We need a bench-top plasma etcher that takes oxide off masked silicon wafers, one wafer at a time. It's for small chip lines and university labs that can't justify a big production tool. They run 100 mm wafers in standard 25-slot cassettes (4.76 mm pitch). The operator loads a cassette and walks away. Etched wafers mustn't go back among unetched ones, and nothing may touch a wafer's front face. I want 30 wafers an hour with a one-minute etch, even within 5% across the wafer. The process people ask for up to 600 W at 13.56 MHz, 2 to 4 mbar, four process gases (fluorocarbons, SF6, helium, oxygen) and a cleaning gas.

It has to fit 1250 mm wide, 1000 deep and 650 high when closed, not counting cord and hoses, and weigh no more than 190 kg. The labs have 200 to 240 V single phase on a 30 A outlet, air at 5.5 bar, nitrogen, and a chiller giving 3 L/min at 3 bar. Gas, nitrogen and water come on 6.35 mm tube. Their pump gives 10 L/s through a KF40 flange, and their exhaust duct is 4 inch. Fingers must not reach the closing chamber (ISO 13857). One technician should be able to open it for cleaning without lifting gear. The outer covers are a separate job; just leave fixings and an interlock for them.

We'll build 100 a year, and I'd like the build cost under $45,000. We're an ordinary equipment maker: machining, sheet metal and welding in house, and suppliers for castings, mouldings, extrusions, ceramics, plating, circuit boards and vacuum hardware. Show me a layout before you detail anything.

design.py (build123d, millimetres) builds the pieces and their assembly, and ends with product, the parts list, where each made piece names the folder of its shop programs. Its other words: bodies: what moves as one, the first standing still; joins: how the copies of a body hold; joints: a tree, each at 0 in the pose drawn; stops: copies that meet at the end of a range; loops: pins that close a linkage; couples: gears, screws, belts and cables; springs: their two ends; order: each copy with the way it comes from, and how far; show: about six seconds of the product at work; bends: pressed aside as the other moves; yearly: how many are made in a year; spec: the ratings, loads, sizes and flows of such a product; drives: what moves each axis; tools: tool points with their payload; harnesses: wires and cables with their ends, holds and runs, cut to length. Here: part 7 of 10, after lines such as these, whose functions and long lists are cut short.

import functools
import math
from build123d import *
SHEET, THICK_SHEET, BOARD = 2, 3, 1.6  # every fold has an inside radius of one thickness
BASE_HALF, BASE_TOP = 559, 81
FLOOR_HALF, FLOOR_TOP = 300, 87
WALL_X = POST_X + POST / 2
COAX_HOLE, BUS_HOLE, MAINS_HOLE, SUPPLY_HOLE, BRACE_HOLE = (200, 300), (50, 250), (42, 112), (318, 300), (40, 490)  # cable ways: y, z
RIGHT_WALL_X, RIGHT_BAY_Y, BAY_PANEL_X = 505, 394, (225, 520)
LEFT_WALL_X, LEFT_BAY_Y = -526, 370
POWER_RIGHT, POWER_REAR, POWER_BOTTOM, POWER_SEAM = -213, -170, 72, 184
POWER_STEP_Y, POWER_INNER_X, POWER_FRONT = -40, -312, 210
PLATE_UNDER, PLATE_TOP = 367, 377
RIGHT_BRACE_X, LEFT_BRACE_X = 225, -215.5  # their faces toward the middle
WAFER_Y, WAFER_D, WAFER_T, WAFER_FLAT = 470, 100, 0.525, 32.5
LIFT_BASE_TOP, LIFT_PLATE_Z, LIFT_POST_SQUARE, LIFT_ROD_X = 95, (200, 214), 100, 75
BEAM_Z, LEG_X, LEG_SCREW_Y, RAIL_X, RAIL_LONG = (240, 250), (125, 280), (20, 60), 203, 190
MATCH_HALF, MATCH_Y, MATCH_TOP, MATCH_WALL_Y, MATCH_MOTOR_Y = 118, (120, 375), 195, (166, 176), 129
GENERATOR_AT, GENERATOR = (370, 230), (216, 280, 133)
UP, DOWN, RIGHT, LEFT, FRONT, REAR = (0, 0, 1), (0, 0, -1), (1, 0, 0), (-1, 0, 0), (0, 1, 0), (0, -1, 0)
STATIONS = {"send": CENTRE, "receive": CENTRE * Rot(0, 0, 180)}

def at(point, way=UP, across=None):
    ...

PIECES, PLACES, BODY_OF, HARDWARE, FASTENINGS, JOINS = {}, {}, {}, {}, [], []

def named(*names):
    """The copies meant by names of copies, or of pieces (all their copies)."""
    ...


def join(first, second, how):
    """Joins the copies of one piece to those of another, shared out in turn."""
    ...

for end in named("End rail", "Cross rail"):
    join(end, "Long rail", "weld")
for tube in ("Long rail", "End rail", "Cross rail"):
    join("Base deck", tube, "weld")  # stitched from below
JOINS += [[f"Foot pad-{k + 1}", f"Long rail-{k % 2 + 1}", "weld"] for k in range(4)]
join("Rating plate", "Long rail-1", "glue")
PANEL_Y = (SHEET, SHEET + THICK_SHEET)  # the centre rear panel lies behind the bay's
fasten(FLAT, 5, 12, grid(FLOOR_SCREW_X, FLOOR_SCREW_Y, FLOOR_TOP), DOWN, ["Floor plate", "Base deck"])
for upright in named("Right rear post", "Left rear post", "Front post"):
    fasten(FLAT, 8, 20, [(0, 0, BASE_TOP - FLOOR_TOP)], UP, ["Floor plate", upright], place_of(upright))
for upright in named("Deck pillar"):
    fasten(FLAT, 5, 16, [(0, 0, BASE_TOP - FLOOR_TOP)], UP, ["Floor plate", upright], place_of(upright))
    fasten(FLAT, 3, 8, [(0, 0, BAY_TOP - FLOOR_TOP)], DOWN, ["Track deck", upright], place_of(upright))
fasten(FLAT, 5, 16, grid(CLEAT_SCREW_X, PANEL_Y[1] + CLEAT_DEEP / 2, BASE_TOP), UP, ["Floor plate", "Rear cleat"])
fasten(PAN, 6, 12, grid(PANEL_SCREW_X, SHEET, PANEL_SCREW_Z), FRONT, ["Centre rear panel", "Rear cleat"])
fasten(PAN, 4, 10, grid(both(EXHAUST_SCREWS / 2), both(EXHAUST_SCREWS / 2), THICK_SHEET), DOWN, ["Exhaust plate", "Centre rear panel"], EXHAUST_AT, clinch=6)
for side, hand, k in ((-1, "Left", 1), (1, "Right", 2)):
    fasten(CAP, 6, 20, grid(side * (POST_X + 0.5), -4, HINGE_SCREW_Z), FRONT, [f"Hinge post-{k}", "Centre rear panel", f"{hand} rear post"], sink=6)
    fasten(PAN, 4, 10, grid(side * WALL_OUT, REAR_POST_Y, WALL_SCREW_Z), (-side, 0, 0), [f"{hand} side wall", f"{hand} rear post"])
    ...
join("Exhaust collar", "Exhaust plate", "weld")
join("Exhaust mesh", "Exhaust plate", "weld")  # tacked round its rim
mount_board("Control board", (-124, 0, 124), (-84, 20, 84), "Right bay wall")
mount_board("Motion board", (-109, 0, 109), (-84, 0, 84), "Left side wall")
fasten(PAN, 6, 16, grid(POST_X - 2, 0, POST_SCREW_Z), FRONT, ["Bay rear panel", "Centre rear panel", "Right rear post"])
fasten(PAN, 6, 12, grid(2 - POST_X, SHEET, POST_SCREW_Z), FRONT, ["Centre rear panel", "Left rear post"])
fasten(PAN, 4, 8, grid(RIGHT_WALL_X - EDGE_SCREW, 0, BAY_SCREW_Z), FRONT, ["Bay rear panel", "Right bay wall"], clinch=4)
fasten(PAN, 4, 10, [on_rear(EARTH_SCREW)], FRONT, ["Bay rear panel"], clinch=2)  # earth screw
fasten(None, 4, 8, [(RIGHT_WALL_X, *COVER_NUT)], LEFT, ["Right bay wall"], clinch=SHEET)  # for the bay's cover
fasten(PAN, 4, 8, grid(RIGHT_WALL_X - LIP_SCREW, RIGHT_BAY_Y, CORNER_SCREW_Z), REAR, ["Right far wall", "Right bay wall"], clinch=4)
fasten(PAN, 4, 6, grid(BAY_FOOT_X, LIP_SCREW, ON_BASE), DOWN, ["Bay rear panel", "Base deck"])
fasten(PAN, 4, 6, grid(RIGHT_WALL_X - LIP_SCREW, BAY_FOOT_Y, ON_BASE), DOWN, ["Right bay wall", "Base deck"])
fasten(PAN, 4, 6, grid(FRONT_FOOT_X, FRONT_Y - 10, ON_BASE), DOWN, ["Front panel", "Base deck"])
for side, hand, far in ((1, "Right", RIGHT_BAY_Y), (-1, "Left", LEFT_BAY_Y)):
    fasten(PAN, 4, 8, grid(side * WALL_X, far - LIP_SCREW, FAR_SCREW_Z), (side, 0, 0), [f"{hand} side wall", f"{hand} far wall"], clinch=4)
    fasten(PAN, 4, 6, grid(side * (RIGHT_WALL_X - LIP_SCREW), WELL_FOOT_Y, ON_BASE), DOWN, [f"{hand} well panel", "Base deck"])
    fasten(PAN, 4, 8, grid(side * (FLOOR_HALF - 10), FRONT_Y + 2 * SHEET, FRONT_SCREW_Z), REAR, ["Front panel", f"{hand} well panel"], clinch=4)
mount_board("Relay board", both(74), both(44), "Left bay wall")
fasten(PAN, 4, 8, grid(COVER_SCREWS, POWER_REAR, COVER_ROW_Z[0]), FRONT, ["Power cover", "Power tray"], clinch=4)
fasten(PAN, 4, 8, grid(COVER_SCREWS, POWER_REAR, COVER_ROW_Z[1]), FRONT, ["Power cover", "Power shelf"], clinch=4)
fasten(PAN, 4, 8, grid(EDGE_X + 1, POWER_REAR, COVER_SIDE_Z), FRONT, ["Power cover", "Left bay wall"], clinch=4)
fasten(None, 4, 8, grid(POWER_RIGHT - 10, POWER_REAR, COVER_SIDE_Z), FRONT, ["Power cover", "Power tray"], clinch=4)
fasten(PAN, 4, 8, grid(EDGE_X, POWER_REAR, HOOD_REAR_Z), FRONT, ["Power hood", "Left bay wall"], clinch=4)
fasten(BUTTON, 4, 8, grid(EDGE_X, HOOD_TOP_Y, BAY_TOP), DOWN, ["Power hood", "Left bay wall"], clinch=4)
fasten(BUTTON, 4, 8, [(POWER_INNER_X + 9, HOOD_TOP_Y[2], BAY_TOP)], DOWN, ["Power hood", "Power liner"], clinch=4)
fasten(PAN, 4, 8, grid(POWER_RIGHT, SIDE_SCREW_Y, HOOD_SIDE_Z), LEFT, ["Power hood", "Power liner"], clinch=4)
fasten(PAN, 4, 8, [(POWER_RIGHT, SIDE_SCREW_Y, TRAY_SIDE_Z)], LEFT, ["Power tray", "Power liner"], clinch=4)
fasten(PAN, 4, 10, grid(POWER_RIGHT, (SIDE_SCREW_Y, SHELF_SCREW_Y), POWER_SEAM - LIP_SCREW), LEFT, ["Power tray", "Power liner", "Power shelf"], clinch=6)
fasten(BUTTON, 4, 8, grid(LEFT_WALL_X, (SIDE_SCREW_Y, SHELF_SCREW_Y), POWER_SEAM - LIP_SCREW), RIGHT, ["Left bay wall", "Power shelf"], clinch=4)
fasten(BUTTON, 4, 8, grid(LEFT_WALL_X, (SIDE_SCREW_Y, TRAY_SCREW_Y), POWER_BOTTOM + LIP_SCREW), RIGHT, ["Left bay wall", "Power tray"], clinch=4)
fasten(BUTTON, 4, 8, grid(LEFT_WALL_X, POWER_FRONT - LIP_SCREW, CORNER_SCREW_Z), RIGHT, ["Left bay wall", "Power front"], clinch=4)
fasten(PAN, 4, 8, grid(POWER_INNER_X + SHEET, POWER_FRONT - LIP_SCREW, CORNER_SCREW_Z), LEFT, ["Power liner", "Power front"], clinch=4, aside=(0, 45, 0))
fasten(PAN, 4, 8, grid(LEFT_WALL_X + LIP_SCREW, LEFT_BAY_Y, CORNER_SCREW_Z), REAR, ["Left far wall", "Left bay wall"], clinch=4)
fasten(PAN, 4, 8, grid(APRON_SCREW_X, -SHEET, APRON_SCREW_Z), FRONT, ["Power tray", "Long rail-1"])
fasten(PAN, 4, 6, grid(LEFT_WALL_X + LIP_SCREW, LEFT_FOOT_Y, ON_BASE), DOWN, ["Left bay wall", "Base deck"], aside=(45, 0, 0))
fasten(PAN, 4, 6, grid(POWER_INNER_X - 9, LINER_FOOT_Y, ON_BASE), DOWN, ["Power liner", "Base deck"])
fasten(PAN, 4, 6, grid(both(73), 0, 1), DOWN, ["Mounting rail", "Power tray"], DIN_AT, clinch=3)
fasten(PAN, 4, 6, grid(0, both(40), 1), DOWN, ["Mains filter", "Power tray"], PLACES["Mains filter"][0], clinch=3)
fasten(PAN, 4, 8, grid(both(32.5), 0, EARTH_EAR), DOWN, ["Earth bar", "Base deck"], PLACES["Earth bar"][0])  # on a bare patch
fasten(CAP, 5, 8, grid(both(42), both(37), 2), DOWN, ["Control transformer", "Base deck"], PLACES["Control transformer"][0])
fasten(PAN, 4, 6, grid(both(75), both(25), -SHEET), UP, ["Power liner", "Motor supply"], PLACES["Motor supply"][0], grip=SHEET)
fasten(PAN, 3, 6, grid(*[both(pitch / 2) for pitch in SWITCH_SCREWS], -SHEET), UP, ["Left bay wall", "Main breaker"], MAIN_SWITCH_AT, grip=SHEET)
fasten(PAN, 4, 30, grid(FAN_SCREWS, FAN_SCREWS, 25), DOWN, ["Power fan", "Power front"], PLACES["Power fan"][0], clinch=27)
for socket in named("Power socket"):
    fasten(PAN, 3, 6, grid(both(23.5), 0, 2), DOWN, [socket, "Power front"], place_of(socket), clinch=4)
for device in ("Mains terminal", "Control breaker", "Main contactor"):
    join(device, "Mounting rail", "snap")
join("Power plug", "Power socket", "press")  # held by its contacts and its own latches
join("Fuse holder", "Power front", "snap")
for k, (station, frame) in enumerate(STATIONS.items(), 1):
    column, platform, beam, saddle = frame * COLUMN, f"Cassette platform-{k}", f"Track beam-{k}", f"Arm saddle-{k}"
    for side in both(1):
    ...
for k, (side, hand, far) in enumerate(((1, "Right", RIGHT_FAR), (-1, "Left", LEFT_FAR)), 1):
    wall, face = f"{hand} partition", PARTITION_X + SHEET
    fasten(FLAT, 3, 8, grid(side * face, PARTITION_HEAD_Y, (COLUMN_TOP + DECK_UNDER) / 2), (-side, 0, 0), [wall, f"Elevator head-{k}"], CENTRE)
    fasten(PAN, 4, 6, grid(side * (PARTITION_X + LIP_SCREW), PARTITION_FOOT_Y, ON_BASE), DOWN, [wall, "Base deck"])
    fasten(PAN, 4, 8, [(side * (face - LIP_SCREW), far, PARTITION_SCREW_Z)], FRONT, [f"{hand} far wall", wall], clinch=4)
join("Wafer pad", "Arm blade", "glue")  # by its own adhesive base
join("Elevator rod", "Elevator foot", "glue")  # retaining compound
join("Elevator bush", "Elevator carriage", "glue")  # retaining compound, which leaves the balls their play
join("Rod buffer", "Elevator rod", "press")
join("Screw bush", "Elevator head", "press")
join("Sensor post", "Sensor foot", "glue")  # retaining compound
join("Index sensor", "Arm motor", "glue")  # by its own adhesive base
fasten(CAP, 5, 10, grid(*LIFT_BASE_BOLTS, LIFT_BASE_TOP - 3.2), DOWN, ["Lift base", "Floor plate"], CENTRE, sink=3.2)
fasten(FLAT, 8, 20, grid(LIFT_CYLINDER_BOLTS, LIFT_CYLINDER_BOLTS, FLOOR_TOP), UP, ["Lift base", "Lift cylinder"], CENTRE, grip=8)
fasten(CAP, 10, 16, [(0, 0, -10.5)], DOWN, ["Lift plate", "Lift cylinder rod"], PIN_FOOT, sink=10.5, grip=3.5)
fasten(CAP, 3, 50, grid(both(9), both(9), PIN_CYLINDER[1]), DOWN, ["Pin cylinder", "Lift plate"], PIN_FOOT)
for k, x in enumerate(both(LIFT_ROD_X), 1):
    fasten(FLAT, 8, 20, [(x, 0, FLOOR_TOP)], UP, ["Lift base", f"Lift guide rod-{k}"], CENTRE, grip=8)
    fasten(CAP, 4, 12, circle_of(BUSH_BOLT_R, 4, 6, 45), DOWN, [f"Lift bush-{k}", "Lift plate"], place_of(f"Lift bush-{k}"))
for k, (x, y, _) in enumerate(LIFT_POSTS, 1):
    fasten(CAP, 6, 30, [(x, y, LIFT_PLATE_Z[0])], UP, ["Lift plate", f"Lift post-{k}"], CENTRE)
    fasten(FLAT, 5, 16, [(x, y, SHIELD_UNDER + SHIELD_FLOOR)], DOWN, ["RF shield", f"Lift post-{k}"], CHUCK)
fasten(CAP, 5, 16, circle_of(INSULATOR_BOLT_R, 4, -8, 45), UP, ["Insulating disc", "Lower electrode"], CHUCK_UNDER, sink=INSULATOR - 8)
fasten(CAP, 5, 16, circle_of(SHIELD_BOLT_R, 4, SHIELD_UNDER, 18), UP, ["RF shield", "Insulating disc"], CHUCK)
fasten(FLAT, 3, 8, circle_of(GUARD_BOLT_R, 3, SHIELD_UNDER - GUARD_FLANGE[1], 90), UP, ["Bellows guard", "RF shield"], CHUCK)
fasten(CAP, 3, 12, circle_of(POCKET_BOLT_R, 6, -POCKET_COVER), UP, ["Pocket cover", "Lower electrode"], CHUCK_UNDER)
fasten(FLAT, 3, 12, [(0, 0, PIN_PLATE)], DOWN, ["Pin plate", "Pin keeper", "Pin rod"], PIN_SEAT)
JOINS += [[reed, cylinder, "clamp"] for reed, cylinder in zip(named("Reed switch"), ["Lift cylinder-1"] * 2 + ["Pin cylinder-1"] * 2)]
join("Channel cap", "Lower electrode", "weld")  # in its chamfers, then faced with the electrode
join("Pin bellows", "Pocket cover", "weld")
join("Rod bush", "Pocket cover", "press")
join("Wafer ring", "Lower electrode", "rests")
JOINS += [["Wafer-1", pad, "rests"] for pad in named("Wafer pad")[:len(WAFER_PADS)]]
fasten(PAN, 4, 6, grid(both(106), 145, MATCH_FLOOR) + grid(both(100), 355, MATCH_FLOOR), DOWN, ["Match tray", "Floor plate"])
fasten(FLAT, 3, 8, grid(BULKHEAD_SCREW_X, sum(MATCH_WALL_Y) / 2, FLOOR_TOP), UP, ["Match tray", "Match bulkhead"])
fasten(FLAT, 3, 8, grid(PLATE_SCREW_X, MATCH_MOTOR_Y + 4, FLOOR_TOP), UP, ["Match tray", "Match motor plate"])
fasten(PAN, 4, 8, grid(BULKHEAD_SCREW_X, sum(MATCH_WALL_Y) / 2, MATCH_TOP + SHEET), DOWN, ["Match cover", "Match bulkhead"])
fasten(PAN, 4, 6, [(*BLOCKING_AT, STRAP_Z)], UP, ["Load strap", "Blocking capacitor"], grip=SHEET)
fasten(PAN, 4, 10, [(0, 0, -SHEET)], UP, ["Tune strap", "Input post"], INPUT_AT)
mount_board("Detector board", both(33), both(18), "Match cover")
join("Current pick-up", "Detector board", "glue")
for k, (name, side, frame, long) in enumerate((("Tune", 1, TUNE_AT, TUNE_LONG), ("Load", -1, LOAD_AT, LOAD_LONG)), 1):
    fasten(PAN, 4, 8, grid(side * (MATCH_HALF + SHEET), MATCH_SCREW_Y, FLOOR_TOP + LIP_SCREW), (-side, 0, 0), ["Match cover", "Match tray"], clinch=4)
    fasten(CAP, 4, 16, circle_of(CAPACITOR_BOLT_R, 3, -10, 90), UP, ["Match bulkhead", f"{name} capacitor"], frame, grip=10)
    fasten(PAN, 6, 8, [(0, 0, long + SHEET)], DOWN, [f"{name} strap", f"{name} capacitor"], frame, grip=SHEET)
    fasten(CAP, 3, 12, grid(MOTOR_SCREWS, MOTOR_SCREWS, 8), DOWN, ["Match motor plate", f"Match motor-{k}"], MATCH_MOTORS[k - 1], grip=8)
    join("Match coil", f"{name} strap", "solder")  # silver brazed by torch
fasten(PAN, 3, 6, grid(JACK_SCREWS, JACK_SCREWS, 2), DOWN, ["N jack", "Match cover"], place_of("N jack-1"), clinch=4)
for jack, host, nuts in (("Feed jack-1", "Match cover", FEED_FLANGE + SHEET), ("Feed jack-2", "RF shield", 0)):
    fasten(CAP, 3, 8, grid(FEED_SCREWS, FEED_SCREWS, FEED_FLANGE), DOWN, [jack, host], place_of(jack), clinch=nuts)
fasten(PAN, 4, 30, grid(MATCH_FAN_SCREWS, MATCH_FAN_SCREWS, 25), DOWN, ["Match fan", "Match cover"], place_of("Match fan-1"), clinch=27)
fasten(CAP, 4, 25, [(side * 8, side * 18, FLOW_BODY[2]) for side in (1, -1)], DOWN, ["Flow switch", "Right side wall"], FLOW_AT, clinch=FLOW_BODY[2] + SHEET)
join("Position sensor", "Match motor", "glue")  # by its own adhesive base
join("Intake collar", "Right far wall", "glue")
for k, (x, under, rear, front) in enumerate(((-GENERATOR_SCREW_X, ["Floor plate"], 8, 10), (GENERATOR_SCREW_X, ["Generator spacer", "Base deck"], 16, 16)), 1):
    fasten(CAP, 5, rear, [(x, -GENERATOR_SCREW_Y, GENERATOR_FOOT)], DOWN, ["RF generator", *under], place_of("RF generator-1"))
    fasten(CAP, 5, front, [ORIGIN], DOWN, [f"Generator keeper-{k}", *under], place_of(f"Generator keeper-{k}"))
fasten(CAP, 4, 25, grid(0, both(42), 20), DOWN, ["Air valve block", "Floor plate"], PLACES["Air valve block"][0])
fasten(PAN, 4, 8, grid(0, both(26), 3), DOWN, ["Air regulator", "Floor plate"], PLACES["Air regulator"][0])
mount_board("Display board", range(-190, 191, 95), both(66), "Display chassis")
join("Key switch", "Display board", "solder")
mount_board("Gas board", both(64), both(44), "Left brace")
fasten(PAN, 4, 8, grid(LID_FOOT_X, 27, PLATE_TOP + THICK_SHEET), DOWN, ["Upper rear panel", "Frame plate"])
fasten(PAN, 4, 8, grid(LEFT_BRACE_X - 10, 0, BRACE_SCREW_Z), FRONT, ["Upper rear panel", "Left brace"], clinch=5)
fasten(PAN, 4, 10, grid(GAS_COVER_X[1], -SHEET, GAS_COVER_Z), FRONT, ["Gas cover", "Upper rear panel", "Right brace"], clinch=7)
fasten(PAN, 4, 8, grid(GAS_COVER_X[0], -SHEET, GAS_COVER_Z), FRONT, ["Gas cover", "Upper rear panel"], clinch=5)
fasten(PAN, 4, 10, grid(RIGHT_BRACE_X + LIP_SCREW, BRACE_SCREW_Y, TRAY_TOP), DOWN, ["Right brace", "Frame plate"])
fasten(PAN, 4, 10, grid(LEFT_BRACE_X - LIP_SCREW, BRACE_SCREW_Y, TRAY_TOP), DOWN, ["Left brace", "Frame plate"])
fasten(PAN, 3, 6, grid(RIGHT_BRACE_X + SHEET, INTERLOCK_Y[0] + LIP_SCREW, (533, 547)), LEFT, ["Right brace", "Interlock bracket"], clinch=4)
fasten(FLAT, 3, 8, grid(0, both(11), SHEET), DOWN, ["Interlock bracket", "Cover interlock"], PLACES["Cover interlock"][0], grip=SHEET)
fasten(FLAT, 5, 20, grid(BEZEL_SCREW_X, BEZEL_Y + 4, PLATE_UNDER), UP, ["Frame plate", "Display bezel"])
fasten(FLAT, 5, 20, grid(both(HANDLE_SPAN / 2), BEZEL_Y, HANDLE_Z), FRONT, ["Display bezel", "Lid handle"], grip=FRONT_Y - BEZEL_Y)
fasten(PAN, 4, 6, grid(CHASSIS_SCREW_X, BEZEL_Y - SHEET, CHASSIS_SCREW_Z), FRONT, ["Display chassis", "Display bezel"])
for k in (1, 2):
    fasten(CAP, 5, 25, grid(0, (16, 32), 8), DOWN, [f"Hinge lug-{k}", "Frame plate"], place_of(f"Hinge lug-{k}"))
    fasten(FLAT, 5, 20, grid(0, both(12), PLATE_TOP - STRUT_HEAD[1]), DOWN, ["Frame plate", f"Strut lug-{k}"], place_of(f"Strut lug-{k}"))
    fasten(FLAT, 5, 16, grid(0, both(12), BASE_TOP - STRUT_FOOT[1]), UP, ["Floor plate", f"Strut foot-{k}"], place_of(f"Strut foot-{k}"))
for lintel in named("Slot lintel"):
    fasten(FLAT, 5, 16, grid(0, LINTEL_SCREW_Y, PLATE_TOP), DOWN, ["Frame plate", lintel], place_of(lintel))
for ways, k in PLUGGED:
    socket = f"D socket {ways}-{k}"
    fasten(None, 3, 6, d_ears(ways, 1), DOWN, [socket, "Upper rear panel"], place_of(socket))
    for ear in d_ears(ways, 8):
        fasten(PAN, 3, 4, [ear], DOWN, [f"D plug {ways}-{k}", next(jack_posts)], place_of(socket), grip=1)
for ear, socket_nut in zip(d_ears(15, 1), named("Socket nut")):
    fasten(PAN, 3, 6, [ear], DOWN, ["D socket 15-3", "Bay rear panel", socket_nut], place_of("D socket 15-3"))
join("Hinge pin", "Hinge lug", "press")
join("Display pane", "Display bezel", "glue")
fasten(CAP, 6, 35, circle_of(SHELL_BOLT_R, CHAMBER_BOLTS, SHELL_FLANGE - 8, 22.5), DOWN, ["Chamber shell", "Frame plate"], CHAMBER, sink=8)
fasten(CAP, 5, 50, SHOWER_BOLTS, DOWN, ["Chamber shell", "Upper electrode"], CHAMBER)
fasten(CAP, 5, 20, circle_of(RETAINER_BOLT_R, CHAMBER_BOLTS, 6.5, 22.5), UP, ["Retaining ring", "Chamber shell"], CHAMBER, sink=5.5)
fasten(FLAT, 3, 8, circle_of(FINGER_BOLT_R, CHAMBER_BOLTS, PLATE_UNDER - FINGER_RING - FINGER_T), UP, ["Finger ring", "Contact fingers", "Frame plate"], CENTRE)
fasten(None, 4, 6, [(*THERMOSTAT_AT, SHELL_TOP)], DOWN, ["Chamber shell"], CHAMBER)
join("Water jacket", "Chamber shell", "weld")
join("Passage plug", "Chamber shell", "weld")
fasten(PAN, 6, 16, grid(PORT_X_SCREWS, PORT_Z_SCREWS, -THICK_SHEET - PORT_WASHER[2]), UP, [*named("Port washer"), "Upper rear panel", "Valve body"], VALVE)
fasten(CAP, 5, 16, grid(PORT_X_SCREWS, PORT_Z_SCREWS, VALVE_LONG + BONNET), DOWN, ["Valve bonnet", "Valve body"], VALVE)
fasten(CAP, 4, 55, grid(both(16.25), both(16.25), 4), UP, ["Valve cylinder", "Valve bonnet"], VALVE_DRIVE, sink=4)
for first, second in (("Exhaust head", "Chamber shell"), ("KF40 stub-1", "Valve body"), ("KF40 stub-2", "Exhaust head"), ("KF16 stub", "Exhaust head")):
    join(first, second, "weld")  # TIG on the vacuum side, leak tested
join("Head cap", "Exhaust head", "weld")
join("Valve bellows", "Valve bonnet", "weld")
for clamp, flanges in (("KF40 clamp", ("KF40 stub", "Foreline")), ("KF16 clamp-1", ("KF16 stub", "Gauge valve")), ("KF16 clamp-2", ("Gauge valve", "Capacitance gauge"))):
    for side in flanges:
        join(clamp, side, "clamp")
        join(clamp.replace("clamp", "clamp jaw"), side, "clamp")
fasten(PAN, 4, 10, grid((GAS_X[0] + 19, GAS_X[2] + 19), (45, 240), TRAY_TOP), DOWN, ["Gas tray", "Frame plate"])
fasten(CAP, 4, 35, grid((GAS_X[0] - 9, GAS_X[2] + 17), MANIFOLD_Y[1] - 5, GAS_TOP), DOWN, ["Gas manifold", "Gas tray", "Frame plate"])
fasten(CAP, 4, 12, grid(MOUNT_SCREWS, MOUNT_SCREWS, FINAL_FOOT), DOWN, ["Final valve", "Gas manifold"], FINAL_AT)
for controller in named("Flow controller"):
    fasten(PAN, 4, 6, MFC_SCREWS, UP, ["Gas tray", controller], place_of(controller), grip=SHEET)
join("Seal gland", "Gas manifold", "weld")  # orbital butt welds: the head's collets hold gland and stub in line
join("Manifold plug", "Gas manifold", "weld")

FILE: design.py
JOINS += [[coil, valve, "press"] for coil, valve in zip(named("Valve coil"), named("Gas valve", "Purge valve", "Ballast valve", "Final valve"))]  # held by the coil's own spring clip
for line, ends in (("Process gas line", ("Tube connector-1", "Tube connector-2")), ("Cleaning inlet line", ("Bulkhead union-7", "Needle valve")), ("Cleaning gas line", ("Needle valve", "Purge valve-1")),
                   ("Vent line", ("Bulkhead union-8", "Purge valve-2")), ("Cock stub", ("Bulkhead union-8", "Nitrogen cock")), ("Nitrogen tube", ("Bulkhead union-3", "Nitrogen tee")), ("Water throttle", ("Bulkhead union-6",))):
    for end in ends:
        join(line, end, "crimp")  # ferrules that the fittings' nuts swage onto the tube


def mount_row(name, z, *mounts):
    return {f"{name} {k}": ((x, y, z), UP, way) for k, (x, y, way) in enumerate(mounts, 1)}


# Each mount: its place, the way it faces and the way its bundle runs, under the name of what it sticks to
TIE_MOUNTS = {
    "Floor plate": {"send track": ((RAIL_X, WAFER_Y, FLOOR_TOP), UP, REAR), "send slide": ((235, 570, FLOOR_TOP), UP, LEFT),
                    **{f"send {side}": ((x, 392, FLOOR_TOP), UP, LEFT) for side, x in (("right", 120), ("middle", 10), ("left", -100))},
                    **{f"{station} home": ((side * 275, 554, FLOOR_TOP), UP, RIGHT) for station, side in zip(STATIONS, (1, -1))},
                    "receive track": ((-RAIL_X, WAFER_Y, FLOOR_TOP), UP, REAR), "receive wall": ((-214, 345, FLOOR_TOP), UP, REAR),
                    **{f"mains {k}": ((x, MAINS_HOLE[0], FLOOR_TOP), UP, RIGHT) for k, x in enumerate((-130, 0, 130), 1)},
                    "buttons 1": ((-180, 410, FLOOR_TOP), UP, FRONT), "buttons 2": ((-160, 560, FLOOR_TOP), UP, FRONT),
                    "buttons 3": ((-60, 610, FLOOR_TOP), UP, RIGHT), "buttons 4": ((100, 610, FLOOR_TOP), UP, RIGHT),
                    "match motors": ((-140, 160, FLOOR_TOP), UP, FRONT), "tune motor": ((-15, 82, FLOOR_TOP), UP, LEFT),
                    **mount_row("send sensors", FLOOR_TOP, (232, 450, REAR), (135, 330, REAR), (133, 150, REAR), (60, 62, LEFT), (-70, 62, LEFT)),
                    **mount_row("receive sensors", FLOOR_TOP, (-155, 450, REAR), (-192, 372, REAR), (-172, 240, REAR)),
                    **mount_row("lift sensors", FLOOR_TOP, (-138, 335, REAR), (-138, 235, REAR)), **mount_row("lid switch", FLOOR_TOP, (-228, 540, REAR), (-228, 405, REAR)),
                    **mount_row("coolant in", FLOOR_TOP, (155, 480, FRONT), (80, 562, LEFT)), **mount_row("coolant out", FLOOR_TOP, (178, 510, FRONT), (110, 586, LEFT))},
    "Base deck": {f"{station} well": ((side * 365, 405, BASE_TOP), UP, RIGHT) for station, side in zip(STATIONS, (1, -1))},
    **{f"{hand} far wall": {f"{station} loop": ((side * 444, y, 262), FRONT, UP), f"{station} drop": ((side * 489, y, 262), FRONT, UP)}
       for station, hand, side, y in (("send", "Right", 1, RIGHT_BAY_Y), ("receive", "Left", -1, LEFT_BAY_Y))},
    "Lift plate": {"pin sensors": ((-31, 422, LIFT_PLATE_Z[1]), UP, REAR)},
    "Right side wall": {**{f"coolant in wall {k}": ((WALL_X, y, 175), LEFT, FRONT) for k, y in enumerate((150, 320), 1)}, "coolant out wall": ((WALL_X, 320, 150), LEFT, FRONT)},
    "Left brace": {"endpoint 2": ((LEFT_BRACE_X - SHEET, 150, 465), LEFT, FRONT)},
    "Match cover": {**{name: ((x, y, MATCH_TOP + SHEET), UP, LEFT) for name, x, y in (("air 1", 70, 200), ("air 2", -80, 200), ("detector", -80, 250))},
                    "lift hose": ((MATCH_HALF + SHEET, 360, 180), RIGHT, FRONT)},
    "Centre rear panel": {"bus 1": ((-100, PANEL_Y[1], 300), FRONT, RIGHT), "bus 2": ((80, PANEL_Y[1], 300), FRONT, RIGHT), "lid earth": ((-135, PANEL_Y[1], 230), FRONT, UP),
                          "outside": ((-132, PANEL_Y[0], 340), REAR, UP)},
    "RF generator": {"bus 3": ((340, 150, FLOOR_TOP + GENERATOR[2]), UP, FRONT), "generator": ((400, 140, FLOOR_TOP + GENERATOR[2]), UP, FRONT)},
    "Power shelf": {"hood earth": ((-325, -154, POWER_SEAM), UP, LEFT)},
    "Power liner": {"control mains": ((POWER_INNER_X, -15, 160), LEFT, FRONT)},
    "Motor supply": {"supply top": ((POWER_INNER_X - 30, 5, 280), LEFT, FRONT)},
    "Frame plate": {"display 1": ((-80, 110, PLATE_TOP), UP, FRONT), **{f"display {k}": ((-190, y, PLATE_TOP), UP, FRONT) for k, y in enumerate((290, 430, 550), 2)},
                    **{f"lamp test {k}": ((-247, y, PLATE_TOP), UP, FRONT) for k, y in enumerate((140, 330, 520), 1)},
                    "gas valves": ((-30, 125, PLATE_TOP), UP, RIGHT), "controllers": ((-20, 165, PLATE_TOP), UP, RIGHT),
                    "chamber 1": ((-80, 270, PLATE_TOP), UP, RIGHT), "chamber 2": ((80, 305, PLATE_TOP), UP, RIGHT),
                    "chamber 3": ((175, 450, PLATE_TOP), UP, FRONT), "chamber 4": ((160, 560, PLATE_TOP), UP, FRONT),
                    **mount_row("endpoint", PLATE_TOP, (-75, 238, LEFT)), **mount_row("jacket", PLATE_TOP, (-35, 225, FRONT), (50, 240, FRONT))},
}
MOUNTS = {name: (host, at(*mount)) for host, mounts in TIE_MOUNTS.items() for name, mount in mounts.items()}


def mounts_on(host, side=None):
    return ", ".join(f"Tie mount-{list(MOUNTS).index(name) + 1}" for name, (_, way, _) in TIE_MOUNTS[host].items() if side in (None, way))
